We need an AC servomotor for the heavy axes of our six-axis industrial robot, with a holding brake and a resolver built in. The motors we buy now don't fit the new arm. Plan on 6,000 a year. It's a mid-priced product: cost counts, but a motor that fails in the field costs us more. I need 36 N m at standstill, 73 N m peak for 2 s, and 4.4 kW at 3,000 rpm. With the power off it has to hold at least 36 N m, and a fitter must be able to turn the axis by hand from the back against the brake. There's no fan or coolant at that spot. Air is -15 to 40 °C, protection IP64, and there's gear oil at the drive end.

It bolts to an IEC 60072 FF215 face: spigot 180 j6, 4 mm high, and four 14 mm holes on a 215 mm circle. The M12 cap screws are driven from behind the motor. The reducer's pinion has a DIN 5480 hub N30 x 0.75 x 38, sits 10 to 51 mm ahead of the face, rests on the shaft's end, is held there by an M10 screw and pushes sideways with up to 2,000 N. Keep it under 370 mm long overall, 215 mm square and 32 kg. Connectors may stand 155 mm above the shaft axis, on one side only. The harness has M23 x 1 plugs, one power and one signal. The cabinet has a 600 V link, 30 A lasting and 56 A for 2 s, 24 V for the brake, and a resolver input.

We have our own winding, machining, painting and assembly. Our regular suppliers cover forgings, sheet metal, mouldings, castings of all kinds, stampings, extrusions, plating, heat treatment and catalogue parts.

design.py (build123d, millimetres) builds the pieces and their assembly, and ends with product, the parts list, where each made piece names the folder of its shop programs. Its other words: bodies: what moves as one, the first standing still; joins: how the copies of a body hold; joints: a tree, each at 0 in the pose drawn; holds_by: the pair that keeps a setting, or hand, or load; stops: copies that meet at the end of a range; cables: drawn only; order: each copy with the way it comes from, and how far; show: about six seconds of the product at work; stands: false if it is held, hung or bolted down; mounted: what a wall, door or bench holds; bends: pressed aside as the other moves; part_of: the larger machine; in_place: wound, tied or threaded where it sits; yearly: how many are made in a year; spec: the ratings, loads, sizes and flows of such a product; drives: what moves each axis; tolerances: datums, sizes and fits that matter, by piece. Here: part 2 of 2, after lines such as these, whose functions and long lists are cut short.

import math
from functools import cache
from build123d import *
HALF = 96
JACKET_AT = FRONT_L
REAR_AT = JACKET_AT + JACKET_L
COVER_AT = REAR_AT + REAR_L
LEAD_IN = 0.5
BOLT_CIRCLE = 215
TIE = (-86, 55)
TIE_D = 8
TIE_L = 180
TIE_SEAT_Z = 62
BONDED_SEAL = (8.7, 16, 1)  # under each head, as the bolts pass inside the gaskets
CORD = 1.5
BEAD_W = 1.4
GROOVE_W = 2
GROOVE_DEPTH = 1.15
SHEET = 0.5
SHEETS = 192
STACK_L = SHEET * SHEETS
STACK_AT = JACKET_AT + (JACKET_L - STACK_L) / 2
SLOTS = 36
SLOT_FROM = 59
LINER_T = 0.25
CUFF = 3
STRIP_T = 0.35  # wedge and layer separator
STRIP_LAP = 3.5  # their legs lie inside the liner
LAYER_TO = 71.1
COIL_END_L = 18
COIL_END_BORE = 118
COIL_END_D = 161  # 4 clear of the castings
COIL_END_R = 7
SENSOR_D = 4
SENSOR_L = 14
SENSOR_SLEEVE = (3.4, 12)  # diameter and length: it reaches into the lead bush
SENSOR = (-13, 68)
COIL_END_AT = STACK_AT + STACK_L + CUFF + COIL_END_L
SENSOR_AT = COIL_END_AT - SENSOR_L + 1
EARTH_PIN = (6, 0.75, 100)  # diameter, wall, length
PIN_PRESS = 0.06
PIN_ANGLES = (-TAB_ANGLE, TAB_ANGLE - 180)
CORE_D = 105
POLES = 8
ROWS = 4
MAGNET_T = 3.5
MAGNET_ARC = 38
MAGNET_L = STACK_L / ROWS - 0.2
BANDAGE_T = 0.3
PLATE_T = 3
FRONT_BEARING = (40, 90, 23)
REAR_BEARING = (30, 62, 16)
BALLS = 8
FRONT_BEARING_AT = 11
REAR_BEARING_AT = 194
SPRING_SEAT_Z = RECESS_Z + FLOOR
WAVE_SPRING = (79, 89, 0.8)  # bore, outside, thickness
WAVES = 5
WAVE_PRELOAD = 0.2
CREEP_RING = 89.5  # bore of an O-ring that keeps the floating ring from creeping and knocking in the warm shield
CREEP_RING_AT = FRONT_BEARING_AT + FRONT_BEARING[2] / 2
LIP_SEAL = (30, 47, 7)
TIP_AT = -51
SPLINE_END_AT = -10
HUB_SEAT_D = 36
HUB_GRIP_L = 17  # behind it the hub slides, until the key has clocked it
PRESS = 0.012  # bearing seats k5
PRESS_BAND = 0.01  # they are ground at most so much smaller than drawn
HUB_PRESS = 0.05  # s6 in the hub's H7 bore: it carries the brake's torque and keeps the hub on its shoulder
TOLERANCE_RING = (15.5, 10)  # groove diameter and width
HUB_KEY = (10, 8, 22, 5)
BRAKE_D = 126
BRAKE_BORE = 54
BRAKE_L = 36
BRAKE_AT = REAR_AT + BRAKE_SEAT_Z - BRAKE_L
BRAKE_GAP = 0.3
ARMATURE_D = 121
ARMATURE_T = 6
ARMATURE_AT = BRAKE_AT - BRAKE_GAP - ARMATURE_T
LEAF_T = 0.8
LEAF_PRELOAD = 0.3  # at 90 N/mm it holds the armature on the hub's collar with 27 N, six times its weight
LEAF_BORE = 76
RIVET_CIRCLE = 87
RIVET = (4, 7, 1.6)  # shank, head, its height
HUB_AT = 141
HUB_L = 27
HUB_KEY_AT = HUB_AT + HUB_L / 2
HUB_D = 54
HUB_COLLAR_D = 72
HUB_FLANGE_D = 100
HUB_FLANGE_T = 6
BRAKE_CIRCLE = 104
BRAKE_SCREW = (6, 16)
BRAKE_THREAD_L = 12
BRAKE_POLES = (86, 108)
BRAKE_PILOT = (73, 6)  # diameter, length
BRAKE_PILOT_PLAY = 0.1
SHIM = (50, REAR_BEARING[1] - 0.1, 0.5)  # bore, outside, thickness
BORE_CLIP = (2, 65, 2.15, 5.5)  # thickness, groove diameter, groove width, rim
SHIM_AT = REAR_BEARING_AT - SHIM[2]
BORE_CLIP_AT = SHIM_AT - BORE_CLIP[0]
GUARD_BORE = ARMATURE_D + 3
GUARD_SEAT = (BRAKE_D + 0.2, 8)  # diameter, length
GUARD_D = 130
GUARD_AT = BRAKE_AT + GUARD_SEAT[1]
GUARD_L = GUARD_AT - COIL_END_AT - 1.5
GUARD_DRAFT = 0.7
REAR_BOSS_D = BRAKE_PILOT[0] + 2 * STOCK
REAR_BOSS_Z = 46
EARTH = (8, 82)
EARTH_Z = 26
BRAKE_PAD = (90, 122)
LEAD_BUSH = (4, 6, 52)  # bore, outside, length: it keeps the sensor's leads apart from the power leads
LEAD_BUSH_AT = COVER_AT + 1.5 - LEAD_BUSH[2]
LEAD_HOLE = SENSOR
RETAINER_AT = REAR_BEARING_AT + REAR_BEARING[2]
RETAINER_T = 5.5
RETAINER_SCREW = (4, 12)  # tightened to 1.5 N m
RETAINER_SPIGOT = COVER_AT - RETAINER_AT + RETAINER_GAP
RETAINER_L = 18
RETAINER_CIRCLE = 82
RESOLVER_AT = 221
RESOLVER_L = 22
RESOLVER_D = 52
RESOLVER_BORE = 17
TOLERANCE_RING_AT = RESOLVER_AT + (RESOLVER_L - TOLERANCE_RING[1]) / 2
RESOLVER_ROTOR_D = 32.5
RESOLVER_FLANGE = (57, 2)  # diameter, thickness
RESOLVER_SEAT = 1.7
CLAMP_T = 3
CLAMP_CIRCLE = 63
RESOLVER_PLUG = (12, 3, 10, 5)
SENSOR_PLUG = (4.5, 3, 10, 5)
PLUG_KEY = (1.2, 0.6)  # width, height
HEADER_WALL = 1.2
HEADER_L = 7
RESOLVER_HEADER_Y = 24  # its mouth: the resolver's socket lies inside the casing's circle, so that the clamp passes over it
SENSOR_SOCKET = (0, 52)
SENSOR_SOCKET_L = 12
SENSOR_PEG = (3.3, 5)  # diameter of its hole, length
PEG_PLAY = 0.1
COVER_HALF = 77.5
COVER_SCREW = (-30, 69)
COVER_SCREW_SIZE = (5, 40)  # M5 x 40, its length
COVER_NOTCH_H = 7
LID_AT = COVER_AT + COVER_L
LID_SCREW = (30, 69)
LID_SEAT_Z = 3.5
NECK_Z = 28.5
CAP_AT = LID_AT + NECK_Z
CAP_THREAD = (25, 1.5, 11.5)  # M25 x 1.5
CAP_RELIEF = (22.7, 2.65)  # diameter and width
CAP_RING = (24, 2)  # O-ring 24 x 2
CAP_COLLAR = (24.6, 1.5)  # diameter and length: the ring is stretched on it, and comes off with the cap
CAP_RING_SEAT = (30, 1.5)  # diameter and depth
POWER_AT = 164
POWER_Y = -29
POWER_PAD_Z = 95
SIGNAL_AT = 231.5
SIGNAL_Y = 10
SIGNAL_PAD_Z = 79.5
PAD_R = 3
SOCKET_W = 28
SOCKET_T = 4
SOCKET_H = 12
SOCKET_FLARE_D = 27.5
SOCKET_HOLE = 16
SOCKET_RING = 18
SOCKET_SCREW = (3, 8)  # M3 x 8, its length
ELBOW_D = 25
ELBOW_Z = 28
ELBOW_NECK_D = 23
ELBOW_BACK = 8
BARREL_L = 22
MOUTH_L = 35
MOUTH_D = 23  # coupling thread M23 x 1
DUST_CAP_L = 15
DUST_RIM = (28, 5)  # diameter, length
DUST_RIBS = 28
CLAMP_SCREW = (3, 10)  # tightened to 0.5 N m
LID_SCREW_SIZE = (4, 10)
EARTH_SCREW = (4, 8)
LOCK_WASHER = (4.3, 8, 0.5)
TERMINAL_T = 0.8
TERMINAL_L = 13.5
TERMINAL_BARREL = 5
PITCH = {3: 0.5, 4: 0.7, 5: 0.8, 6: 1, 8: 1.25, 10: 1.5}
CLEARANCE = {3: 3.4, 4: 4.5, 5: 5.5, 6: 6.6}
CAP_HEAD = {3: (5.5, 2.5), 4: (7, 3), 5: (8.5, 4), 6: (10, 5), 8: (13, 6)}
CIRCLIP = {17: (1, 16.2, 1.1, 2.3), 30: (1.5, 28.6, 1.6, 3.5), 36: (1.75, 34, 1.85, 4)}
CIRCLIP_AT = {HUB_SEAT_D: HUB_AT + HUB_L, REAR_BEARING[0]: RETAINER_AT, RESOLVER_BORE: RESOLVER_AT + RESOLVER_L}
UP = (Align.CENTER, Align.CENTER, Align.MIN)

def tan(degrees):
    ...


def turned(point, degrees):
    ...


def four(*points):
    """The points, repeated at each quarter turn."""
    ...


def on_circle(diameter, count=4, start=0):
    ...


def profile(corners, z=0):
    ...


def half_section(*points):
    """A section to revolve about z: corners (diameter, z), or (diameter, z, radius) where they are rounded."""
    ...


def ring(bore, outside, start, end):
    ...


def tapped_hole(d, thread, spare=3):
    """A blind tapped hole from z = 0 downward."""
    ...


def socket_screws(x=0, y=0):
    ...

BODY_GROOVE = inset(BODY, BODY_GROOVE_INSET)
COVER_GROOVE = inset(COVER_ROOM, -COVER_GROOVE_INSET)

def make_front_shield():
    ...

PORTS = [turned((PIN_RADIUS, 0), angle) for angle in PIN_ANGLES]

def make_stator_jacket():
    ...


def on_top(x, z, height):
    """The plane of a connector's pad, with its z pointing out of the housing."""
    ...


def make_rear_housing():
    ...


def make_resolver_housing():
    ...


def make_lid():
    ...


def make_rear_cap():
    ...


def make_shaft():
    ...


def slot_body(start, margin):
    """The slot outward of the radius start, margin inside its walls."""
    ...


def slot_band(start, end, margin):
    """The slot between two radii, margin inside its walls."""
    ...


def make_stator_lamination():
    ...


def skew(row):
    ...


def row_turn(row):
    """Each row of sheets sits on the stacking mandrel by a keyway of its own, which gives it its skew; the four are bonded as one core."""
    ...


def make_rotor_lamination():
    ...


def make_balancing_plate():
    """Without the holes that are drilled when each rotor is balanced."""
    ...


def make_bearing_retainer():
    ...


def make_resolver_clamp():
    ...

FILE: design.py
def make_lead_guard():
    """Its z points to the motor's front."""
    (seat, seat_l), slope = GUARD_SEAT, 2 * tan(GUARD_DRAFT)
    mouth = seat + slope * seat_l
    with BuildPart() as guard:
        revolve(half_section((mouth + LEAD_IN, 0), (GUARD_D, 0), (GUARD_D - slope * GUARD_L, GUARD_L, 1), (GUARD_BORE, GUARD_L),
                             (GUARD_BORE + slope * (GUARD_L - seat_l), seat_l), (seat, seat_l), (mouth, LEAD_IN)), Axis.Z)
    return guard.part


# Bought parts

def make_winding():
    """The 36 coils and the phase papers between their ends as one body, as they stand after lacing and impregnation."""
    with BuildPart() as winding:
        with BuildSketch(Plane.XY.offset(-CUFF - COIL_END_R)):
            with PolarLocations(0, SLOTS):
                add(profile(slot_band(SLOT_FROM + STRIP_T, LAYER_TO, LINER_T + STRIP_T)))
                add(profile(slot_body(LAYER_TO + STRIP_T, LINER_T)))
        extrude(amount=STACK_L + 2 * (CUFF + COIL_END_R))
        with BuildSketch(Plane.XZ):
            with Locations(*[((COIL_END_D + COIL_END_BORE) / 4, z) for z in (-CUFF - COIL_END_L / 2, STACK_L + CUFF + COIL_END_L / 2)]):
                RectangleRounded((COIL_END_D - COIL_END_BORE) / 2, COIL_END_L, COIL_END_R)
        revolve(axis=Axis.Z)
        with Locations((*SENSOR, SENSOR_AT - STACK_AT)):
            Cylinder(SENSOR_D / 2, SENSOR_L, align=UP, mode=Mode.SUBTRACT)
    return winding.part


def make_slot_liner():
    with BuildPart() as liner:
        with BuildSketch():
            add(profile(slot_body(SLOT_FROM, 0)))
            add(profile(slot_body(SLOT_FROM, LINER_T)), mode=Mode.SUBTRACT)
        extrude(amount=STACK_L + 2 * CUFF)
    return liner.part


def make_slot_strip(start):
    """A folded strip that closes one end of the inner layer: the wedge at the slot's mouth, or the separator."""
    with BuildPart() as strip:
        with BuildSketch():
            add(profile(slot_band(start, start + STRIP_LAP, LINER_T)))
            add(profile(slot_band(SLOT_FROM + STRIP_T, LAYER_TO, LINER_T + STRIP_T)), mode=Mode.SUBTRACT)
        extrude(amount=STACK_L + 2 * CUFF)
    return strip.part


def make_earth_pin():
    """Its slit points to +x; it is drawn a little into the core that it presses."""
    d, wall, length = EARTH_PIN
    outside, bore = d + PIN_PRESS, d - 2 * wall
    with BuildPart() as pin:
        revolve(half_section((bore, 0), (d - wall, 0), (outside, 1), (outside, length - 1), (d - wall, length), (bore, length)), Axis.Z)
        Box(d, wall, length, align=(Align.MIN, Align.CENTER, Align.MIN), mode=Mode.SUBTRACT)
    return pin.part


def make_temperature_sensor():
    """With the double sleeve that covers its bead and its leads."""
    with BuildPart() as sensor:
        Cylinder(SENSOR_D / 2, SENSOR_L, align=UP)
        Cylinder(SENSOR_SLEEVE[0] / 2, SENSOR_L + SENSOR_SLEEVE[1], align=UP)
    return sensor.part


def make_magnet():
    with BuildPart() as magnet:
        revolve(ring(CORE_D + 0.1, CORE_D + 2 * MAGNET_T, 0, MAGNET_L), Axis.Z, MAGNET_ARC)
    return magnet.part


def make_bandage():
    with BuildPart() as bandage:
        revolve(ring(CORE_D + 2 * MAGNET_T, CORE_D + 2 * (MAGNET_T + BANDAGE_T), 0, STACK_L), Axis.Z)
    return bandage.part


def make_key(width, height, length, depth):
    with BuildPart() as key:
        with BuildSketch(on_top(0, 0, 0)):
            SlotOverall(length, width, rotation=90)
        extrude(amount=height)
    return key.part


def make_inner_ring(bore, outside, width):
    """With the balls, and without their cage."""
    section = outside - bore
    with BuildPart() as inner:
        revolve(ring(bore, bore + 0.32 * section, 0, width), Axis.Z)
        chamfer(inner.edges().filter_by(GeomType.CIRCLE).group_by(SortBy.RADIUS)[0], LEAD_IN)
        with Locations((0, 0, width / 2)):
            with PolarLocations((bore + outside) / 4, BALLS, 180 / BALLS):
                Sphere(0.15 * section)
    return inner.part


def make_outer_ring(bore, outside, width):
    """With both seals."""
    section = outside - bore
    lip, race = bore + 0.32 * section + 0.4, outside - 0.32 * section
    with BuildPart() as outer:
        revolve(ring(race, outside, 0, width), Axis.Z)
        chamfer(outer.edges().filter_by(GeomType.CIRCLE).group_by(SortBy.RADIUS)[-1], 1)
        for z in (0.6, width - 1.8):
            revolve(ring(lip, race, z, z + 1.2), Axis.Z)
        with Locations((0, 0, width / 2)):
            Torus((bore + outside) / 4, 0.15 * section + 0.02, mode=Mode.SUBTRACT)
    return outer.part


def make_wave_spring():
    """Free, it is 1.5 higher than its room; it is drawn only a little into the bearing that it presses."""
    bore, outside, thickness = WAVE_SPRING
    rise = FRONT_BEARING_AT - SPRING_SEAT_Z + WAVE_PRELOAD - thickness
    with BuildPart() as half_wave:
        for k in range(7):
            with BuildSketch(Plane.XZ.rotated((0, 0, k * 30 / WAVES))):
                with Locations((bore / 2, rise * (1 - math.cos(k * math.pi / 6)) / 2)):
                    Rectangle((outside - bore) / 2, thickness, align=Align.MIN)
        loft()
        mirror(about=Plane.XZ)
    with BuildPart() as spring:
        with PolarLocations(0, WAVES):
            add(half_wave.part)
    return spring.part


def make_lip_seal():
    shaft, outside, width = LIP_SEAL
    with BuildPart() as seal:
        revolve(half_section((outside, 0), (outside, width), (shaft + 2, width), (shaft + 2, width - 3), (shaft - 0.4, 2), (shaft + 2, 0.8),
                             (shaft + 5.5, 0.8), (shaft + 5.5, width - 1.8), (outside - 3.5, width - 1.8), (outside - 3.5, 0)), Axis.Z)
    return seal.part


def make_o_ring(bore, cord):
    with BuildPart() as o_ring:
        Torus((bore + cord) / 2, cord / 2)
    return o_ring.part


def make_gasket(path):
    """A bead as it cures on the floor of its groove."""
    track = profile(path).wire()
    heading = track % 0
    with BuildPart() as gasket:
        with BuildSketch(Plane(track @ 0, x_dir=Vector(0, 0, 1).cross(heading), z_dir=heading)):
            Rectangle(BEAD_W, CORD - BEAD_W / 2, align=(Align.CENTER, Align.MIN))
            with Locations((0, CORD - BEAD_W / 2)):
                Circle(BEAD_W / 2)
        sweep(path=track)
    return gasket.part


def make_bore_circlip():
    thickness, root, _, rim = BORE_CLIP
    with BuildPart() as clip:
        with BuildSketch():
            Circle(root / 2)
            with Locations((0, -rim / 4)):
                Circle(root / 2 - 0.75 * rim, mode=Mode.SUBTRACT)
            with PolarLocations(root / 2 - 0.8 * rim, 2, -106, 64):
                Circle(0.7 * rim)
                Circle(0.23 * rim, mode=Mode.SUBTRACT)
            Rectangle(2 * rim, root, align=(Align.CENTER, Align.MAX), mode=Mode.SUBTRACT)
        extrude(amount=thickness)
    return clip.part


def make_circlip(d):
    thickness, root, _, rim = CIRCLIP[d]
    with BuildPart() as clip:
        with BuildSketch():
            with Locations((0, rim / 4)):
                Circle(root / 2 + 0.75 * rim)
            with Locations(*[(side * (1 + 0.6 * rim), -root / 2 - 0.55 * rim) for side in (-1, 1)]):
                Circle(0.65 * rim)
                Circle(0.25 * rim, mode=Mode.SUBTRACT)
            Circle(root / 2, mode=Mode.SUBTRACT)
            Rectangle(2, d, align=(Align.CENTER, Align.MAX), mode=Mode.SUBTRACT)
        extrude(amount=thickness)
    return clip.part


def make_brake_body():
    """Magnets, potted coil and two pole faces; a centring bore in its back takes the bearing's boss."""
    pilot, pocket = BRAKE_PILOT[0] + BRAKE_PILOT_PLAY, REAR_AT + REAR_BOSS_Z - BRAKE_AT - 1
    mouth, wide = pocket + BRAKE_PILOT[1], REAR_BOSS_D + 4
    with BuildPart() as body:
        revolve(half_section((BRAKE_BORE, 0), (BRAKE_POLES[0], 0), (BRAKE_POLES[0], 1), (BRAKE_POLES[1], 1), (BRAKE_POLES[1], 0),
                             (BRAKE_D, 0), (BRAKE_D, BRAKE_L), (BRAKE_PAD[0], BRAKE_L), (BRAKE_PAD[0], BRAKE_L - 3), (wide, BRAKE_L - 3),
                             (wide, mouth + (wide - pilot) / 2), (pilot, mouth), (pilot, pocket), (BRAKE_BORE, pocket)), Axis.Z)
        with Locations(*[(*p, BRAKE_L) for p in on_circle(BRAKE_CIRCLE, start=45)]):
            add(tapped_hole(BRAKE_SCREW[0], BRAKE_THREAD_L), mode=Mode.SUBTRACT)
    return body.part


def rivet(way):
    """Three rivets hold the leaf spring to the hub and three to the armature, so that it carries the torque without backlash."""
    shank, head, height = RIVET
    with BuildPart() as stud:
        revolve(half_section(*[(d, z * way) for d, z in ((0, 0), (shank, 0), (shank, LEAF_T), (head, LEAF_T), (head - 2, LEAF_T + height),
                                                         (0, LEAF_T + height))]), Axis.Z)
    return stud.part


def make_brake_hub():
    """The armature rests on its collar."""
    collar = ARMATURE_AT - HUB_AT
    face = collar - LEAF_PRELOAD - LEAF_T
    with BuildPart() as hub:
        revolve(half_section((HUB_SEAT_D, LEAD_IN), (HUB_SEAT_D + 2 * LEAD_IN, 0), (HUB_D, 0), (HUB_D, face - HUB_FLANGE_T),
                             (HUB_FLANGE_D, face - HUB_FLANGE_T), (HUB_FLANGE_D, face), (HUB_COLLAR_D, face), (HUB_COLLAR_D, collar),
                             (HUB_D, collar), (HUB_D, HUB_L), (HUB_SEAT_D, HUB_L)), Axis.Z)
        Box(HUB_KEY[0] + 0.04, HUB_SEAT_D / 2 + HUB_KEY[1] - HUB_KEY[3] + 0.3, HUB_L, align=(Align.CENTER, Align.MIN, Align.MIN),
            mode=Mode.SUBTRACT)
        with Locations((0, 0, face)):
            with PolarLocations(RIVET_CIRCLE / 2, 3):
                add(rivet(1))
            with PolarLocations(RIVET_CIRCLE / 2, 3, 60):
                Hole(RIVET[1] / 2 + 0.5, HUB_FLANGE_T)
    return hub.part


def make_brake_spring():
    """It is drawn flat, as it is when free, and so by its preload into the heads of the armature's rivets."""
    with BuildPart() as leaf:
        revolve(ring(LEAF_BORE, HUB_FLANGE_D, 0, LEAF_T), Axis.Z)
        with PolarLocations(RIVET_CIRCLE / 2, 6):
            Hole(RIVET[0] / 2)
    return leaf.part


def make_brake_armature():
    with BuildPart() as armature:
        revolve(ring(HUB_D + 0.1, ARMATURE_D, 0, ARMATURE_T), Axis.Z)
        with PolarLocations(RIVET_CIRCLE / 2, 3, 60):
            add(rivet(-1))
        with PolarLocations(RIVET_CIRCLE / 2, 3):
            Cylinder(RIVET[1] / 2 + 0.5, RIVET[2] + 1, align=UP, mode=Mode.SUBTRACT)
    return armature.part


def plug_section(size):
    """With its key on the side toward +y."""
    width, thickness, _, _ = size
    with BuildSketch() as section:
        Rectangle(width, thickness)
        with Locations((0, thickness / 2)):
            Rectangle(PLUG_KEY[0], 2 * PLUG_KEY[1])
    return section.sketch


def make_plug(size):
    """It goes in along -z, as far as z = -depth."""
    _, _, length, depth = size
    with BuildPart() as plug:
        extrude(Pos(0, 0, -depth) * plug_section(size), length)
    return plug.part


def header(size, length):
    """The socket of a plug, with its mouth at z = 0."""
    width, thickness, _, depth = size
    with BuildPart() as shell:
        Box(width + 2 * HEADER_WALL, thickness + 2 * HEADER_WALL, length, align=(Align.CENTER, Align.CENTER, Align.MAX))
        extrude(plug_section(size), -depth, mode=Mode.SUBTRACT)
    return shell.part


PLUG_Z = RESOLVER_PLUG[1] / 2 + HEADER_WALL
RESOLVER_MOUTH = Location(Plane((0, RESOLVER_HEADER_Y, RESOLVER_L + PLUG_Z), x_dir=(-1, 0, 0), z_dir=(0, 1, 0)))
SENSOR_MOUTH = Location(Plane((SENSOR_SOCKET_L / 2, 0, PLUG_Z), x_dir=(0, 1, 0), z_dir=(1, 0, 0)))


def make_sensor_socket():
    """It is glued down on z = 0, where its peg locates it."""
    with BuildPart() as socket:
        add(SENSOR_MOUTH * header(SENSOR_PLUG, SENSOR_SOCKET_L))
        Cylinder((SENSOR_PEG[0] - PEG_PLAY) / 2, SENSOR_PEG[1], align=(Align.CENTER, Align.CENTER, Align.MAX))
    return socket.part


def make_resolver_stator():
    flange, thickness = RESOLVER_FLANGE
    seat = RETAINER_AT + RETAINER_L - RESOLVER_SEAT - RESOLVER_AT
    with BuildPart() as stator:
        revolve(ring(RESOLVER_ROTOR_D + 0.8, RESOLVER_D, -2, RESOLVER_L), Axis.Z)
        revolve(ring(RESOLVER_D - 1, flange, seat, seat + thickness), Axis.Z)
        add(RESOLVER_MOUTH * header(RESOLVER_PLUG, HEADER_L))
    return stator.part


def make_resolver_rotor():
    with BuildPart() as rotor:
        revolve(ring(RESOLVER_BORE, RESOLVER_ROTOR_D, 0, RESOLVER_L), Axis.Z)
    return rotor.part


def make_socket():
    """The fixed foot of a connector."""
    with BuildPart() as socket:
        with BuildSketch():
            RectangleRounded(SOCKET_W, SOCKET_W, PAD_R)
        extrude(amount=SOCKET_T)
        revolve(half_section((0, SOCKET_T), (SOCKET_FLARE_D, SOCKET_T), (SOCKET_FLARE_D, SOCKET_T + 2), (ELBOW_NECK_D + 1, SOCKET_H),
                             (0, SOCKET_H)), Axis.Z)
        with BuildSketch(Plane.XY.offset(SOCKET_T)):
            with Locations(*socket_screws()):
                Circle(CAP_HEAD[3][0] / 2 + 0.7)
        extrude(amount=SOCKET_H - SOCKET_T, mode=Mode.SUBTRACT)
        with BuildSketch():
            Circle(SOCKET_HOLE / 2)
            with Locations(*socket_screws()):
                Circle(CLEARANCE[3] / 2)
        extrude(amount=SOCKET_H, mode=Mode.SUBTRACT)
        revolve(ring(SOCKET_RING + CORD - GROOVE_W, SOCKET_RING + CORD + GROOVE_W, 0, GROOVE_DEPTH), Axis.Z, mode=Mode.SUBTRACT)
    return socket.part


def make_elbow(pins, pin_d):
    """The part of a connector that swivels, with its insert and pins; the mouth points to +y."""
    radius = ELBOW_D / 2
    mitre = Plane((0, 0, ELBOW_Z), z_dir=(0, 1, 1))
    mouth = Plane((0, BARREL_L, ELBOW_Z), x_dir=(1, 0, 0), z_dir=(0, 1, 0))
    with BuildPart() as barrel:
        with BuildSketch(mouth):
            Circle(radius)
        extrude(amount=-BARREL_L - ELBOW_D)
        split(bisect_by=mitre, keep=Keep.TOP)
    with BuildPart() as elbow:
        revolve(half_section((0, SOCKET_T), (SOCKET_HOLE - 0.1, SOCKET_T), (SOCKET_HOLE - 0.1, SOCKET_H), (ELBOW_NECK_D, SOCKET_H),
                             (ELBOW_D, SOCKET_H + 2), (ELBOW_D, ELBOW_Z + ELBOW_D), (0, ELBOW_Z + ELBOW_D)), Axis.Z)
        split(bisect_by=mitre, keep=Keep.BOTTOM)
        add(barrel.part)
        split(bisect_by=Plane((0, -radius, ELBOW_Z + ELBOW_BACK), z_dir=(0, -1, 1)), keep=Keep.BOTTOM)
        split(bisect_by=Plane.XY.offset(ELBOW_Z + radius - 0.8), keep=Keep.BOTTOM)
        with BuildSketch(mouth):
            Circle(MOUTH_D / 2)
            Circle(MOUTH_D / 2 - 1.5, mode=Mode.SUBTRACT)
        extrude(amount=MOUTH_L - BARREL_L)
        with BuildSketch(mouth):
            with Locations(*pins):
                Circle(pin_d / 2)
        extrude(amount=MOUTH_L - BARREL_L - 4)
    return elbow.part


def make_dust_cap():
    rim, rim_l = DUST_RIM
    with BuildPart() as cap:
        revolve(half_section((MOUTH_D, 0), (ELBOW_D + 0.5, 0), (ELBOW_D + 0.5, DUST_CAP_L), (0, DUST_CAP_L), (0, MOUTH_L - BARREL_L),
                             (MOUTH_D, MOUTH_L - BARREL_L)), Axis.Z)
        with BuildSketch(Plane.XY.offset(DUST_CAP_L - rim_l)):
            Circle(rim / 2)
            with Locations((-rim / 2 + 1, 0)):
                RectangleRounded(4, 9, 1.5)
            with PolarLocations(rim / 2 + 0.2, DUST_RIBS - 4, -150, 312):
                Circle(0.8, mode=Mode.SUBTRACT)
            Circle(ELBOW_D / 2, mode=Mode.SUBTRACT)
        extrude(amount=rim_l)
    return cap.part


def make_earth_lug():
    """Ring terminal M4 for 4 mm2; the barrel points to -x."""
    with BuildPart() as lug:
        with BuildSketch():
            Circle(4)
            Rectangle(TERMINAL_L - 0.5, 4, align=(Align.MAX, Align.CENTER))
            Circle(2.15, mode=Mode.SUBTRACT)
        extrude(amount=TERMINAL_T)
        with Locations(Location((3.5 - TERMINAL_L, 0, TERMINAL_BARREL / 2), (0, 90, 0))):
            Cylinder(TERMINAL_BARREL / 2 - 0.1, 7)
    return lug.part


def make_plain_ring(bore, outside, length):
    """A washer, shim or tube."""
    with BuildPart() as plain:
        revolve(ring(bore, outside, 0, length), Axis.Z)
    return plain.part


def make_tolerance_ring():
    """A split strip whose waves are drawn as one band, a little into the resolver's rotor."""
    root, width = TOLERANCE_RING
    with BuildPart() as strip:
        revolve(ring(root, RESOLVER_BORE + 0.06, 0.1, width - 0.1), Axis.Z, 354)
    return strip.part


def make_screw(d, length):
    """ISO 4762."""
    head, socket = CAP_HEAD[d]
    with BuildPart() as screw:
        revolve(half_section((0, -length), (0.8 * d, -length), (d, 0.1 * d - length), (d, 0), (head, 0), (head, 0.9 * d),
                             (head - 0.2 * d, d), (0, d)), Axis.Z)
        with BuildSketch(Plane.XY.offset(d)):
            RegularPolygon(socket / 2, 6, major_radius=False)
        extrude(amount=-0.55 * d, mode=Mode.SUBTRACT)
    return screw.part


MOTOR = Location(Plane((0, 0, HALF), x_dir=(0, 1, 0), z_dir=(1, 0, 0)))


def at(station, x=0, y=0, turn=0, flip=False):
    """A place at a distance behind the flange face; a flipped piece has its z to the front."""
    return MOTOR * Location((x, y, station), (180 * flip, 0, turn))


def magnet_place(row, pole):
    return at(STACK_AT + (row + 0.5) * STACK_L / ROWS - MAGNET_L / 2, turn=360 * pole / POLES + skew(row) - MAGNET_ARC / 2)


POWER = Location((POWER_AT, POWER_Y, HALF + POWER_PAD_Z))
SIGNAL = Location((SIGNAL_AT, SIGNAL_Y, HALF + SIGNAL_PAD_Z))
RING_Z = GROOVE_DEPTH - CORD / 2
RETAINER_SCREW_AT = RETAINER_AT + RETAINER_SPIGOT + RETAINER_T
CLAMP_AT = RETAINER_AT + RETAINER_L - RESOLVER_SEAT + RESOLVER_FLANGE[1]

if __name__ == "__main__":
    stator_lamination, rotor_lamination = make_stator_lamination(), make_rotor_lamination()
    liner, wedge, separator = make_slot_liner(), make_slot_strip(SLOT_FROM), make_slot_strip(LAYER_TO + STRIP_T - STRIP_LAP)
    magnet, plate, earth_pin = make_magnet(), make_balancing_plate(), make_earth_pin()
    body_gasket, cover_gasket, socket_ring = make_gasket(BODY_GROOVE), make_gasket(COVER_GROOVE), make_o_ring(SOCKET_RING, CORD)
    tie_bolt, brake_screw, cover_screw = make_screw(TIE_D, TIE_L), make_screw(*BRAKE_SCREW), make_screw(*COVER_SCREW_SIZE)
    clamp_screw, lid_screw, socket, dust_cap = make_screw(*CLAMP_SCREW), make_screw(*LID_SCREW_SIZE), make_socket(), make_dust_cap()
    retainer_screw, socket_screw = make_screw(*RETAINER_SCREW), make_screw(*SOCKET_SCREW)
    bonded_seal = make_plain_ring(*BONDED_SEAL)
    assembly = Compound(children=[
        at(0) * make_front_shield(),  # Front shield-1
        at(JACKET_AT) * make_stator_jacket(),  # Stator jacket-1
        at(REAR_AT) * make_rear_housing(),  # Rear housing-1
        at(COVER_AT) * make_resolver_housing(),  # Resolver housing-1
        at(LID_AT) * make_lid(),  # Lid-1
        at(CAP_AT) * make_rear_cap(),  # Rear cap-1
        *[at(STACK_AT + k * SHEET) * stator_lamination for k in range(SHEETS)],  # Stator lamination
        *[at(STACK_AT - CUFF, turn=360 * k / SLOTS) * liner for k in range(SLOTS)],  # Slot liner
        *[at(STACK_AT - CUFF, turn=360 * k / SLOTS) * wedge for k in range(SLOTS)],  # Slot wedge
        *[at(STACK_AT - CUFF, turn=360 * k / SLOTS) * separator for k in range(SLOTS)],  # Layer separator
        *[at(STACK_AT + (STACK_L - EARTH_PIN[2]) / 2, *p, turn=a + 90) * earth_pin for p, a in zip(PORTS, PIN_ANGLES)],  # Earthing pin
        at(STACK_AT) * make_winding(),  # Stator winding-1
        at(SENSOR_AT, *SENSOR) * make_temperature_sensor(),  # Temperature sensor-1
        at(0) * make_shaft(),  # Shaft-1
        *[at(STACK_AT + k * SHEET, turn=row_turn(k * ROWS // SHEETS)) * rotor_lamination for k in range(SHEETS)],  # Rotor lamination
        *[at(station) * plate for station in (STACK_AT - PLATE_T, STACK_AT + STACK_L)],  # Balancing plate
        *[magnet_place(row, pole) * magnet for row in range(ROWS) for pole in range(POLES)],  # Rotor magnet
        at(STACK_AT) * make_bandage(),  # Rotor bandage-1
        at(FRONT_BEARING_AT) * make_inner_ring(*FRONT_BEARING),  # Front bearing inner ring-1
        at(FRONT_BEARING_AT) * make_outer_ring(*FRONT_BEARING),  # Front bearing outer ring-1
        at(REAR_BEARING_AT) * make_inner_ring(*REAR_BEARING),  # Rear bearing inner ring-1
        at(REAR_BEARING_AT) * make_outer_ring(*REAR_BEARING),  # Rear bearing outer ring-1
        at(SPRING_SEAT_Z) * make_wave_spring(),  # Wave spring-1
        at(CREEP_RING_AT) * make_o_ring(CREEP_RING, CORD),  # Bearing O-ring-1
        at(0) * make_lip_seal(),  # Shaft seal-1
        at(HUB_KEY_AT, 0, HUB_SEAT_D / 2 - HUB_KEY[3]) * make_key(*HUB_KEY),  # Brake key-1
        at(SHIM_AT) * make_plain_ring(*SHIM),  # Brake shim-1
        at(BORE_CLIP_AT) * make_bore_circlip(),  # Housing circlip-1
        at(HUB_AT) * make_brake_hub(),  # Brake hub-1
        at(ARMATURE_AT - LEAF_PRELOAD - LEAF_T) * make_brake_spring(),  # Brake spring-1
        at(ARMATURE_AT) * make_brake_armature(),  # Brake armature-1
        at(BRAKE_AT) * make_brake_body(),  # Brake body-1
        at(GUARD_AT, flip=True) * make_lead_guard(),  # Lead guard-1
        at(CIRCLIP_AT[HUB_SEAT_D]) * make_circlip(HUB_SEAT_D),  # Hub circlip-1
        at(CIRCLIP_AT[REAR_BEARING[0]]) * make_circlip(REAR_BEARING[0]),  # Bearing circlip-1
        at(CIRCLIP_AT[RESOLVER_BORE]) * make_circlip(RESOLVER_BORE),  # Resolver circlip-1
        at(RETAINER_AT) * make_bearing_retainer(),  # Bearing retainer-1
        at(RESOLVER_AT) * make_resolver_stator(),  # Resolver stator-1
        at(TOLERANCE_RING_AT) * make_tolerance_ring(),  # Tolerance ring-1
        at(RESOLVER_AT) * make_resolver_rotor(),  # Resolver rotor-1
        at(CLAMP_AT) * make_resolver_clamp(),  # Resolver clamp-1
        at(RESOLVER_AT) * RESOLVER_MOUTH * make_plug(RESOLVER_PLUG),  # Resolver plug-1
        at(COVER_AT, *SENSOR_SOCKET) * make_sensor_socket(),  # Sensor socket-1
        at(COVER_AT, *SENSOR_SOCKET) * SENSOR_MOUTH * make_plug(SENSOR_PLUG),  # Sensor plug-1
        *[place * body_gasket for place in (at(JACKET_AT - GROOVE_DEPTH), at(REAR_AT + GROOVE_DEPTH, flip=True))],  # Body gasket
        *[place * cover_gasket for place in (at(COVER_AT + GROOVE_DEPTH, flip=True), at(LID_AT - GROOVE_DEPTH))],  # Cover gasket
        at(CAP_AT - CAP_RING_SEAT[1] / 2) * make_o_ring(*CAP_RING),  # Cap O-ring-1
        *[place * Pos(0, 0, RING_Z) * socket_ring for place in (POWER, SIGNAL)],  # Connector O-ring
        POWER * socket,  # Power connector foot-1
        POWER * make_elbow([*on_circle(12, 5, 90), (0, 0)], 2),  # Power connector elbow-1
        SIGNAL * socket,  # Signal connector foot-1
        SIGNAL * make_elbow([*on_circle(13, 9), *on_circle(5, 3)], 1),  # Signal connector elbow-1
        *[place * Location((0, BARREL_L, ELBOW_Z), (-90, 0, 0)) * dust_cap for place in (POWER, SIGNAL)],  # Dust cap
        at(LEAD_BUSH_AT, *LEAD_HOLE) * make_plain_ring(*LEAD_BUSH),  # Lead bush-1
        at(REAR_AT + EARTH_Z, *EARTH, flip=True) * make_earth_lug(),  # Earth lug-1
        at(REAR_AT + EARTH_Z - TERMINAL_T, *EARTH, flip=True) * make_plain_ring(*LOCK_WASHER),  # Earth lock washer-1
        at(REAR_AT + EARTH_Z - TERMINAL_T - LOCK_WASHER[2], *EARTH, flip=True) * make_screw(*EARTH_SCREW),  # Earth screw-1
        *[at(REAR_AT + TIE_SEAT_Z, *p) * bonded_seal for p in four(TIE)],  # Tie bolt seal
        *[at(REAR_AT + TIE_SEAT_Z + BONDED_SEAL[2], *p) * tie_bolt for p in four(TIE)],  # Tie bolt
        *[at(COVER_AT, *p) * brake_screw for p in on_circle(BRAKE_CIRCLE, start=45)],  # Brake screw, thread lock
        *[at(RETAINER_SCREW_AT, *p) * retainer_screw for p in on_circle(RETAINER_CIRCLE)],  # Retainer screw, thread lock
        *[at(CLAMP_AT + CLAMP_T, *p) * clamp_screw for p in on_circle(CLAMP_CIRCLE, start=45)],  # Clamp screw, thread lock
        *[at(LID_AT - COVER_NOTCH_H, *p) * cover_screw for p in four(COVER_SCREW)],  # Cover screw
        *[at(LID_AT + LID_SEAT_Z, *p) * lid_screw for p in four(LID_SCREW)],  # Lid screw, thread lock

        *[place * Pos(*p, SOCKET_T) * socket_screw for place in (POWER, SIGNAL) for p in socket_screws()],  # Connector screw, thread lock
    ])


def copies(piece, count, first=1):
    return [f"{piece}-{k}" for k in range(first, first + count)]


def made(folder, material, finish, **more):
    return {"folder": folder, "material": material, "finish": finish, **more}


def bought(name, material, finish, grams, **more):
    return {"bought": name, "material": material, "finish": finish, "grams": grams, **more}


def screw(d, length, finish="zinc steel"):
    return {"bought": f"ISO4762 M{d}x{length}", "finish": finish}


def thread(d, pitch, start, end, male=False):
    return {"male": male, "d": d, "pitch": pitch, "from": list(start), "to": list(end)}


def put(*names, way, travel):
    return {"put": list(names), "from": way, "travel": travel}


def stack(name, sheets):
    return {"group": name, "steps": [{"put": sheets[:1]}, *[put(sheet, way=REAR, travel=5) for sheet in sheets[1:]]]}


def lead(d, colour, *way):
    """A PTFE lead; its points are (station, y, height above the axis), each with its heading."""
    return {"d": d, "finish": f"{colour} plastic", "through": [["stator", [x, y, HALF + z], heading] for (x, y, z), heading in way]}


def phase_lead(offset, colour):
    y, x = POWER_Y + offset, COIL_END_AT + 10
    z = math.sqrt(((COIL_END_BORE + COIL_END_D) / 4) ** 2 - y ** 2)
    return lead(3, colour, ((COIL_END_AT - 0.5, y, z), REAR), ((x, y, z + 10), ABOVE), ((x, y, POWER_PINS), ABOVE))


def brake_lead(shift, colour):
    y, x = POWER_Y - 10 - shift, POWER_AT - 1.5 - shift
    z = math.sqrt((BRAKE_D / 2) ** 2 - y ** 2)
    return lead(1.4, colour, ((GUARD_AT + 6, y, z), ABOVE), ((GUARD_AT - 3, y, z + 16), [-0.7, 0, 0.7]),
                ((x, POWER_Y - 4.5 + shift / 2, POWER_PAD_Z - 9), ABOVE), ((x, POWER_Y - 4.5 + shift / 2, POWER_PINS), ABOVE))


def resolver_lead(shift, colour):
    """A twisted pair from the resolver's plug to the signal connector."""
    y, x = SIGNAL_Y + shift, SIGNAL_AT + 3
    plug = (RESOLVER_AT + RESOLVER_L + PLUG_Z, 1.5 * shift, RESOLVER_HEADER_Y + RESOLVER_PLUG[2] - RESOLVER_PLUG[3])
    return lead(2, colour, (plug, ABOVE), ((x, y, COVER_HALF - 12), ABOVE), ((x, y, SIGNAL_PINS), ABOVE))


def sensor_lead(shift, colour):
    """From the sensor's sleeve through the bush to its socket."""
    (y, z), (socket_y, socket_z) = LEAD_HOLE, SENSOR_SOCKET
    return lead(1.2, colour, ((SENSOR_AT + SENSOR_L + SENSOR_SLEEVE[1], y + shift, z), REAR), ((COVER_AT + 3, y + shift, z), REAR),
                ((COVER_AT + 15, y - 3 + shift, z - 11 - shift), [0, -0.6, -0.8]), ((COVER_AT + 8, y - 9, socket_z - 1 - shift), FRONT),
                ((COVER_AT + PLUG_Z, socket_y - SENSOR_SOCKET_L / 2, socket_z - shift), BEYOND))


def sensor_plug_lead(shift, colour):
    """From the sensor's plug to the signal connector."""
    (socket_y, z), x = SENSOR_SOCKET, SIGNAL_AT - 3
    y = socket_y + SENSOR_SOCKET_L / 2 + SENSOR_PLUG[2] - SENSOR_PLUG[3]
    return lead(1.2, colour, ((COVER_AT + PLUG_Z, y, z + shift), BEYOND), ((COVER_AT + 9, y + 6, z + shift), REAR),
                ((x - shift, SIGNAL_Y + 1, z + 15), ABOVE), ((x - shift, SIGNAL_Y + 1, SIGNAL_PINS), ABOVE))


FRONT, REAR, ABOVE, BEYOND, NEAR = [-1, 0, 0], [1, 0, 0], [0, 0, 1], [0, 1, 0], [0, -1, 0]
POWER_PINS, SIGNAL_PINS = POWER_PAD_Z + SOCKET_T, SIGNAL_PAD_Z + SOCKET_T
EARTH_AT = REAR_AT + EARTH_Z - TERMINAL_BARREL / 2
PAINT = "gloss black paint"
BRAKE = "permanent-magnet holding brake 43 N m, 24 V 1 A"
ARMATURE = "armature with hub and leaf spring for a holding brake 43 N m"
RESOLVER = "hollow-shaft resolver size 21, 7 V 10 kHz, with a keyed 6-way socket"
GASKET = "cured-in-place gasket, polyacrylate bead 1.4 x 1.5"
POWER_CONNECTOR = "M23 angled swivel power connector, 6 pins, 630 V 30 A"
SIGNAL_CONNECTOR = "M23 angled swivel signal connector, 12 pins"
FRONT_BEARING_NAME = "ball bearing 6308-2RS C3, 40 x 90 x 23, FKM seals, polyurea grease to 180 C"
REAR_BEARING_NAME = "ball bearing 6206-2RS C3, 30 x 62 x 16, FKM seals, polyurea grease to 180 C"
STATOR_SHEETS, ROTOR_SHEETS = copies("Stator lamination", SHEETS), copies("Rotor lamination", SHEETS)
MAGNETS, LINERS, WEDGES = copies("Rotor magnet", ROWS * POLES), copies("Slot liner", SLOTS), copies("Slot wedge", SLOTS)
SEPARATORS, EARTH_PINS = copies("Layer separator", SLOTS), copies("Earthing pin", len(PORTS))
MOUTH_THREAD = thread(MOUTH_D, 1, (0, BARREL_L, ELBOW_Z), (0, MOUTH_L, ELBOW_Z), male=True)

product = {
    "name": "AC servomotor for a robot axis",
    "yearly": 6000,
    "part_of": "six-axis industrial robot",
    "pieces": {
        "Front shield": made("front_shield", "aluminium A380", PAINT),
        "Stator jacket": made("stator_jacket", "aluminium 6063-T6", PAINT),
        "Rear housing": made("rear_housing", "aluminium A380", PAINT),
        "Resolver housing": made("resolver_housing", "aluminium A380", PAINT),
        "Lid": made("lid", "aluminium A380", PAINT, threads=[thread(*CAP_THREAD[:2], (0, 0, NECK_Z), (0, 0, NECK_Z - CAP_THREAD[2] - 1))]),
        "Rear cap": made("rear_cap", "aluminium 6061-T6", PAINT,
                         threads=[thread(*CAP_THREAD[:2], (0, 0, -CAP_COLLAR[1] - CAP_RELIEF[1]), (0, 0, -CAP_THREAD[2]), male=True)]),
        "Shaft": made("shaft", "alloy steel 42CrMo4", "bright steel"),
        "Stator lamination": made("stator_lamination", "electrical steel M400-50A", "grey steel"),
        "Rotor lamination": made("rotor_lamination", "electrical steel M400-50A", "grey steel"),
        "Balancing plate": made("balancing_plate", "aluminium 5052-H32", "aluminium"),
        "Bearing retainer": made("bearing_retainer", "free-cutting steel 11SMnPb30", "blackened steel"),
        "Resolver clamp": made("resolver_clamp", "steel DC01", "zinc steel"),
        "Lead guard": made("lead_guard", "PPS-GF40", "#8a6a3c plastic"),
        "Stator winding": bought("three-phase motor winding of enamelled copper wire 1.06, four in hand, 96 turns a phase, class F, "
                                 "400 V 20.6 A, with phase papers, impregnated", "copper", "copper", 3540),
        "Slot liner": bought("aramid and polyester slot liner 0.25, class F", "aramid paper", "#e8dfc4 plastic", 1.4),
        "Slot wedge": bought("aramid and polyester slot wedge 0.35, class F", "aramid paper", "#b9a25a plastic", 0.5),
        "Layer separator": bought("aramid and polyester layer separator 0.35, class F", "aramid paper", "#b9a25a plastic", 0.5),
        "Earthing pin": bought("slotted spring pin ISO 13337 6 x 100", "stainless spring steel 301", "steel", 9, flexible=True),
        "Temperature sensor": bought("Pt1000 winding temperature sensor in a double PTFE sleeve, reinforced insulation to IEC 61800-5-1",
                                     "ceramic", "white ceramic", 2),
        "Rotor magnet": bought("NdFeB arc magnet N35UH, radii 56 and 52.55, 23.8 long, 38 degrees", "neodymium", "nickel", 22),
        "Rotor bandage": bought("glass banding tape with epoxy resin, class F", "glass laminate", "#c9c48a plastic", 19),
        "Brake key": bought("parallel key DIN 6885 A 10 x 8 x 22", "steel C45", "steel", 12),
        "Front bearing inner ring": bought(FRONT_BEARING_NAME, "bearing steel 100Cr6", "bright steel", 315),
        "Front bearing outer ring": bought(FRONT_BEARING_NAME, "bearing steel 100Cr6", "bright steel", 320),
        "Rear bearing inner ring": bought(REAR_BEARING_NAME, "bearing steel 100Cr6", "bright steel", 95),
        "Rear bearing outer ring": bought(REAR_BEARING_NAME, "bearing steel 100Cr6", "bright steel", 105),
        "Wave spring": bought("wave spring washer 79 x 89 x 0.8, free height 4, 390 N at 2.5", "spring steel", "blackened steel", 8,
                              flexible=True),
        "Shaft seal": bought("radial shaft seal DIN 3760 A 30 x 47 x 7, FKM", "rubber FKM", "#5a3527 rubber", 12),
        "Brake body": bought(BRAKE, "steel", "zinc steel", 2400, threads=[
            thread(BRAKE_SCREW[0], PITCH[BRAKE_SCREW[0]], (*p, BRAKE_L), (*p, BRAKE_L - BRAKE_THREAD_L))
            for p in on_circle(BRAKE_CIRCLE, start=45)]),
        "Brake hub": bought(ARMATURE, "steel", "blackened steel", 490),
        "Brake spring": bought(ARMATURE, "spring steel", "blued steel", 20, flexible=True),
        "Brake armature": bought(ARMATURE, "steel", "steel", 435),
        "Housing circlip": bought("circlip DIN 472 62 x 2", "spring steel", "blackened steel", 11, flexible=True),
        "Hub circlip": bought("circlip DIN 471 36 x 1.75", "spring steel", "blackened steel", 5, flexible=True),
        "Bearing circlip": bought("circlip DIN 471 30 x 1.5", "spring steel", "blackened steel", 3.3, flexible=True),
        "Resolver circlip": bought("circlip DIN 471 17 x 1", "spring steel", "blackened steel", 0.8, flexible=True),
        "Resolver stator": bought(RESOLVER, "steel", "steel", 190),
        "Resolver rotor": bought(RESOLVER, "steel", "copper", 85),
        "Resolver plug": bought("keyed crimp plug, 6-way, 2 mm pitch", "PBT-GF30 V0", "white plastic", 0.5),
        "Sensor socket": bought("keyed crimp socket, 2-way, 2 mm pitch, with a locating peg", "PBT-GF30 V0", "white plastic", 0.6),
        "Sensor plug": bought("keyed crimp plug, 2-way, 2 mm pitch", "PBT-GF30 V0", "white plastic", 0.2),
        "Body gasket": bought(GASKET, "rubber ACM", "black rubber", 1.6),
        "Cover gasket": bought(GASKET, "rubber ACM", "black rubber", 1.2),
        "Bearing O-ring": {"bought": f"ORING {CREEP_RING}x{CORD}", "material": "rubber FKM"},
        "Cap O-ring": {"bought": f"ORING {CAP_RING[0]}x{CAP_RING[1]}", "material": "rubber FKM"},
        "Connector O-ring": {"bought": f"ORING {SOCKET_RING}x{CORD}", "material": "rubber FKM"},
        "Power connector foot": bought(POWER_CONNECTOR, "zinc", PAINT, 25),
        "Power connector elbow": bought(POWER_CONNECTOR, "zinc", PAINT, 85, threads=[MOUTH_THREAD]),
        "Signal connector foot": bought(SIGNAL_CONNECTOR, "zinc", PAINT, 25),
        "Signal connector elbow": bought(SIGNAL_CONNECTOR, "zinc", PAINT, 75, threads=[MOUTH_THREAD]),
        "Dust cap": bought("protective cap for M23 connectors", "PA6", "gloss black plastic", 3,
                           threads=[thread(MOUTH_D, 1, (0, 0, 0), (0, 0, MOUTH_L - BARREL_L))]),
        "Lead bush": bought("insulating tube 6 x 4, epoxy glass, class F", "glass laminate", "#b9a25a plastic", 1.5),
        "Tie bolt seal": bought("bonded seal 8.7 x 16 x 1, steel with FKM lip", "steel", PAINT, 1),
        "Brake shim": bought("shim ring DIN 988 50 x 62 x 0.5", "steel", "steel", 4.1),
        "Tolerance ring": bought("tolerance ring BN 17 x 10", "stainless spring steel 301", "steel", 0.8, flexible=True),
        "Earth lock washer": bought("serrated lock washer DIN 6798 A 4.3", "spring steel", "zinc steel", 0.1),
        "Earth lug": bought("ring terminal DIN 46234 4-6", "copper", "tin", 1.5),
        "Earth screw": screw(*EARTH_SCREW),
        "Tie bolt": screw(TIE_D, TIE_L, PAINT),
        "Brake screw, thread lock": screw(*BRAKE_SCREW),
        "Retainer screw, thread lock": screw(*RETAINER_SCREW),
        "Clamp screw, thread lock": screw(*CLAMP_SCREW),
        "Cover screw": screw(*COVER_SCREW_SIZE, PAINT),
        "Lid screw, thread lock": screw(*LID_SCREW_SIZE, PAINT),
        "Connector screw, thread lock": screw(*SOCKET_SCREW, PAINT),
    },
    "bodies": {
        "stator": ["Rear housing-1"],
        "rotor": ["Shaft-1", *ROTOR_SHEETS, *copies("Balancing plate", 2), *MAGNETS, "Rotor bandage-1",
                  "Front bearing inner ring-1", "Rear bearing inner ring-1", "Bearing circlip-1",
                  "Brake key-1", "Brake hub-1", "Brake spring-1", "Hub circlip-1",
                  "Tolerance ring-1", "Resolver rotor-1", "Resolver circlip-1"],
        "armature": ["Brake armature-1"],
        "power elbow": ["Power connector elbow-1", "Dust cap-1"],
        "signal elbow": ["Signal connector elbow-1", "Dust cap-2"],
    },
    "joins": [
        # Each stack is bonded by the varnish on its strip
        *[[a, b, "glue"] for sheets in (STATOR_SHEETS, ROTOR_SHEETS) for a, b in zip(sheets, sheets[1:])],
        # The stator is centred by its bore and bonded in with epoxy, cured at the jacket's running heat of 100 C so that
        # the jacket never pulls away; the tab backs the bond against torque, the lugs along the axis
        *[[sheet, "Stator jacket-1", "glue"] for sheet in STATOR_SHEETS],
        *[[pin, "Stator jacket-1", "press"] for pin in EARTH_PINS],
        *[[disc, "Shaft-1", "press"] for disc in (*ROTOR_SHEETS, *copies("Balancing plate", 2))],
        # Class F resin and epoxy; a liner or tile is bonded to every sheet that it touches, not to one
        *[[strip, "Stator winding-1", "glue"] for strip in (*LINERS, *WEDGES, *SEPARATORS, "Temperature sensor-1")],
        *[[liner, STATOR_SHEETS[0], "glue"] for liner in LINERS],
        *[[magnet, ROTOR_SHEETS[k // POLES * SHEETS // ROWS + 1], "glue"] for k, magnet in enumerate(MAGNETS)],
        *[[magnet, "Rotor bandage-1", "glue"] for magnet in MAGNETS],
        ["Balancing plate-1", ROTOR_SHEETS[0], "glue"], ["Balancing plate-2", ROTOR_SHEETS[-1], "glue"],
        *[[part, "Shaft-1", "press"] for part in ("Front bearing inner ring-1", "Rear bearing inner ring-1", "Brake hub-1")],
        *[["Tolerance ring-1", part, "press"] for part in ("Shaft-1", "Resolver rotor-1")],
        ["Shaft seal-1", "Front shield-1", "press"], ["Lead bush-1", "Rear housing-1", "glue"],
        # The guard's adhesive is elastic; it is also shut in between the brake and the coil end
        ["Lead guard-1", "Brake body-1", "glue"],
        ["Body gasket-1", "Front shield-1", "glue"], ["Body gasket-2", "Rear housing-1", "glue"],
        *[[gasket, "Resolver housing-1", "glue"] for gasket in copies("Cover gasket", 2)],
        ["Resolver plug-1", "Resolver stator-1", "press"], ["Sensor plug-1", "Sensor socket-1", "press"],
        ["Sensor socket-1", "Rear housing-1", "glue"],
        # The ring stands 0.3 off the retainer, so that its four screws squeeze the resolver's flange with 3 kN, good for 25 N m
        ["Resolver clamp-1", "Resolver stator-1", "clamp"],
    ],
    "joints": [
        {"name": "rotor", "type": "hinge", "on": "stator", "moves": "rotor", "at": [0, 0, HALF], "axis": REAR},
        # The brake's magnets pull the armature shut; its coil cancels them, and the leaf spring draws it back to the hub.
        {"name": "brake", "type": "slide", "on": "rotor", "moves": "armature", "at": [ARMATURE_AT, 0, HALF], "axis": REAR,
         "range": [0, BRAKE_GAP], "holds_by": ["Brake armature-1", "Brake hub-1"]},
        # Friction inside each connector keeps its setting. Both turn 270 degrees, but the rear housing stops the lower one sooner
        {"name": "power swivel", "type": "hinge", "on": "stator", "moves": "power elbow", "at": list(POWER.position), "axis": ABOVE,
         "range": [-135, 135], "holds_by": ["Power connector foot-1", "Power connector elbow-1"]},
        {"name": "signal swivel", "type": "hinge", "on": "stator", "moves": "signal elbow", "at": list(SIGNAL.position), "axis": ABOVE,
         "range": [-204, 24], "holds_by": ["Signal connector foot-1", "Signal connector elbow-1"]},
    ],
    "stops": [{"joint": "brake", "at": BRAKE_GAP, "between": ["Brake armature-1", "Brake body-1"]},
              {"joint": "brake", "at": 0, "between": ["Brake armature-1", "Brake hub-1"]}],
    "bends": [["Brake spring-1", "Brake armature-1"]],
    "drives": [{"joint": "rotor", "by": ["Stator winding-1", "Rotor magnet-1"], "rated": 36, "peak": 73, "speed": 18000, "brake": True}],
    # Rails, all from the robot's cabinet, which also holds their fuses and the overload trip:
    #   inverter on a 600 V link, 30 A lasting -> power connector -> U, V, W, 4 mm2 -> winding; set to 42 A for 2 s at most, which
    #   warms leads and pins by a few K; the trip keeps the rms under the winding's 20.6 A, and the brake holds an axis at rest
    #   protective earth -> power connector -> 4 mm2 -> earth lug -> rear housing -> bare joint faces -> jacket -> earthing pins -> core
    #   brake output 24 V 1 A, cut by the stop circuit -> power connector -> two leads, 0.5 mm2 -> brake coil
    #   resolver converter 7 V 10 kHz 60 mA -> signal connector -> three pairs (excitation, sine, cosine) -> plug -> resolver
    #   temperature input 1 mA -> signal connector -> two leads -> plug and socket -> Pt1000 in the rear coil end
    "cables": [
        *[phase_lead(offset, colour) for offset, colour in ((-4, "black"), (0, "brown"), (4, "grey"))],
        lead(3, "green", ((EARTH_AT, EARTH[0] - TERMINAL_L, EARTH[1]), NEAR), ((EARTH_AT, POWER_Y + 13, EARTH[1]), NEAR),
             ((EARTH_AT, POWER_Y + 3, EARTH[1] + 10), ABOVE), ((EARTH_AT, POWER_Y + 3, POWER_PINS), ABOVE)),
        *[brake_lead(shift, colour) for shift, colour in ((0, "red"), (2.5, "blue"))],
        *[resolver_lead(shift, colour) for shift, colour in ((-2.5, "red"), (0, "yellow"), (2.5, "blue"))],
        *[run(shift, colour) for run in (sensor_lead, sensor_plug_lead) for shift, colour in ((-0.8, "red"), (0.8, "white"))],
    ],
    "order": [
        stack("stator core", STATOR_SHEETS),
        {"group": "stator", "steps": [
            {"put": ["@stator core"]},
            put(*LINERS, way=REAR, travel=110),
            # The coils are wound on formers; the inserter draws in each layer together with its strips
            put(*SEPARATORS, way=REAR, travel=110),
            put(*WEDGES, way=REAR, travel=110),
            {"put": ["Stator winding-1"], "in_place": "wound"},
            put("Temperature sensor-1", way=REAR, travel=20),
            put("Stator jacket-1", way=FRONT, travel=130),
            put(*EARTH_PINS, way=FRONT, travel=125)]},
        stack("rotor core", ROTOR_SHEETS),
        {"group": "rotor", "steps": [
            {"put": ["Shaft-1"]},
            put("Balancing plate-1", way=REAR, travel=240),
            put("@rotor core", way=REAR, travel=240),
            put("Balancing plate-2", way=REAR, travel=140),
            # The tiles are laid between the ribs unmagnetised; the rotor is magnetised once it is bandaged and balanced
            *[put(magnet, way=[0, *turned((1, 0), 360 * k / POLES)], travel=20) for k, magnet in enumerate(MAGNETS)],
            {"put": ["Rotor bandage-1"], "in_place": "wound"},
            # It is balanced to G2.5 with a dummy key 3 high in its keyway, which stands for the brake's key less the hub's keyway
            put("Brake key-1", way=ABOVE, travel=50),
            put("Brake hub-1", "Brake spring-1", "Brake armature-1", way=REAR, travel=140),
            put("Hub circlip-1", way=REAR, travel=110),
            put("Front bearing inner ring-1", "Front bearing outer ring-1", way=FRONT, travel=90)]},
        # The front shield lies on its flange until the rest is lowered onto it
        {"group": "front end", "steps": [
            {"put": ["Front shield-1"]},
            {"put": ["Body gasket-1"], "in_place": "poured"},
            put("Wave spring-1", way=REAR, travel=40),
            put("Bearing O-ring-1", way=REAR, travel=25)]},
        {"group": "rear end", "steps": [
            {"put": ["Rear housing-1"]},
            {"put": ["Body gasket-2"], "in_place": "poured"},
            put("Lead bush-1", way=REAR, travel=60),
            put("Earth lug-1", way=FRONT, travel=40),
            put("Earth lock washer-1", way=FRONT, travel=40),
            put("Earth screw-1", way=FRONT, travel=45),
            put("Housing circlip-1", way=REAR, travel=30),
            put("Brake body-1", way=FRONT, travel=75),
            put(*copies("Brake screw, thread lock", 4), way=REAR, travel=30),
            # While the bearing still slides out by hand, its inner ring is gauged from the pole faces under the wave spring's load,
            # and the shaft's shoulder from the armature: the shim makes up the gap
            put("Brake shim-1", way=REAR, travel=30),
            put("Rear bearing inner ring-1", "Rear bearing outer ring-1", way=REAR, travel=30),
            put("Bearing retainer-1", way=REAR, travel=30),
            put(*copies("Retainer screw, thread lock", 4), way=REAR, travel=30)]},
        # The shaft stands on its tip on the press's anvil, so that no force passes through the balls of a bearing
        {"group": "rotor unit", "steps": [
            {"put": ["@rotor"]},
            # A sleeve through the retainer presses the inner ring home. A feeler through the power connector's hole proves
            # the brake's gap before the guard covers it
            put("@rear end", way=REAR, travel=140),
            put("Bearing circlip-1", way=REAR, travel=70),
            put("Tolerance ring-1", way=REAR, travel=50),
            put("Resolver stator-1", "Resolver rotor-1", way=REAR, travel=60),
            put("Resolver circlip-1", way=REAR, travel=35),
            # The clamp's screws are only run in; they are locked and tightened once the closed motor's resolver is at zero
            put("Resolver clamp-1", way=REAR, travel=50),
            put(*copies("Clamp screw, thread lock", 4), way=REAR, travel=60),
            put("Lead guard-1", way=FRONT, travel=235)]},
        # The stator's leads are 250 long: they are threaded in full view while the joint stands 120 open, are kept taut from
        # outside as it closes, and are then cut to length
        {"put": ["@stator"]},
        put("@rotor unit", way=REAR, travel=230),
        put("@front end", way=FRONT, travel=100),
        put(*copies("Tie bolt seal", 4), way=REAR, travel=20),
        put(*copies("Tie bolt", 4), way=REAR, travel=250),
        put("Shaft seal-1", way=FRONT, travel=65),
        put("Sensor socket-1", way=REAR, travel=30),
        {"group": "cover", "steps": [
            {"put": ["Resolver housing-1"]},
            *[{"put": [gasket], "in_place": "poured"} for gasket in copies("Cover gasket", 2)]]},
        put("@cover", way=REAR, travel=70),
        put(*copies("Cover screw", 4), way=REAR, travel=80),
        put(*copies("Connector O-ring", 2), way=ABOVE, travel=30),
        *[put(f"{kind} connector foot-1", f"{kind} connector elbow-1", way=ABOVE, travel=30) for kind in ("Power", "Signal")],
        # The elbow is swung aside for the two screws under its barrel, which then go straight in
        *[{"put": [name], "path": [[0, 0, SOCKET_SCREW[1] + 0.5], [math.copysign(4.5, x), 0, 0], [0, 0, 40]]} if y > 0
          else put(name, way=ABOVE, travel=50) for name, (x, y) in zip(copies("Connector screw, thread lock", 8), 2 * socket_screws())],
        {"put": ["Sensor plug-1"], "path": [[0, SENSOR_PLUG[3] + 0.5, 0], [45, 0, 0]]},
        {"put": ["Resolver plug-1"], "path": [[0, 0, RESOLVER_PLUG[3] + 0.5], [20, 0, 0]]},
        put("Lid-1", way=REAR, travel=35),
        put(*copies("Lid screw, thread lock", 4), way=REAR, travel=40),
        {"group": "cap", "steps": [{"put": ["Rear cap-1"]}, put("Cap O-ring-1", way=FRONT, travel=15)]},
        put("@cap", way=REAR, travel=17),
        put(*copies("Dust cap", 2), way=BEYOND, travel=100),
    ],
    "show": [
        {"move": {"brake": BRAKE_GAP}, "seconds": 0.3},
        {"move": {"brake": 0}, "seconds": 0.3},
        {"move": {"rotor": 720}, "seconds": 2.5},
        {"move": {"rotor": 0}, "seconds": 2.5},
        {"move": {"brake": BRAKE_GAP}, "seconds": 0.4},
    ],
    "tolerances": {"Shaft": {"features": [
        *[{"at": [(bore + PRESS) / 2, 0, station + width / 2], "size": [-PRESS_BAND, 0], "ra": 0.8}
          for (bore, _, width), station in ((FRONT_BEARING, FRONT_BEARING_AT), (REAR_BEARING, REAR_BEARING_AT))],
        {"at": [(HUB_SEAT_D + HUB_PRESS) / 2, 0, HUB_AT + HUB_GRIP_L / 2], "size": "js6", "ra": 0.8}]}},
    "stands": False,
    "mounted": ["Front shield-1"],
    "spec": {"grams": 32000, "size": [335, 2 * HALF, None], "mates": [["Front shield-1", f"PCD {BOLT_CIRCLE}"]],
             "volts": 400, "watts": 4400, "rpm": 3000, "ip": 64, "celsius": [-15, 40], "hot": {"Stator winding-1": 140},
             "loads": [{"joint": "rotor", "newton_metres": 73},
                       {"on": "Shaft-1", "newtons": 2000, "way": [0, 0, -1], "at": [(TIP_AT + SPLINE_END_AT) / 2, 0, HALF]}]},
}
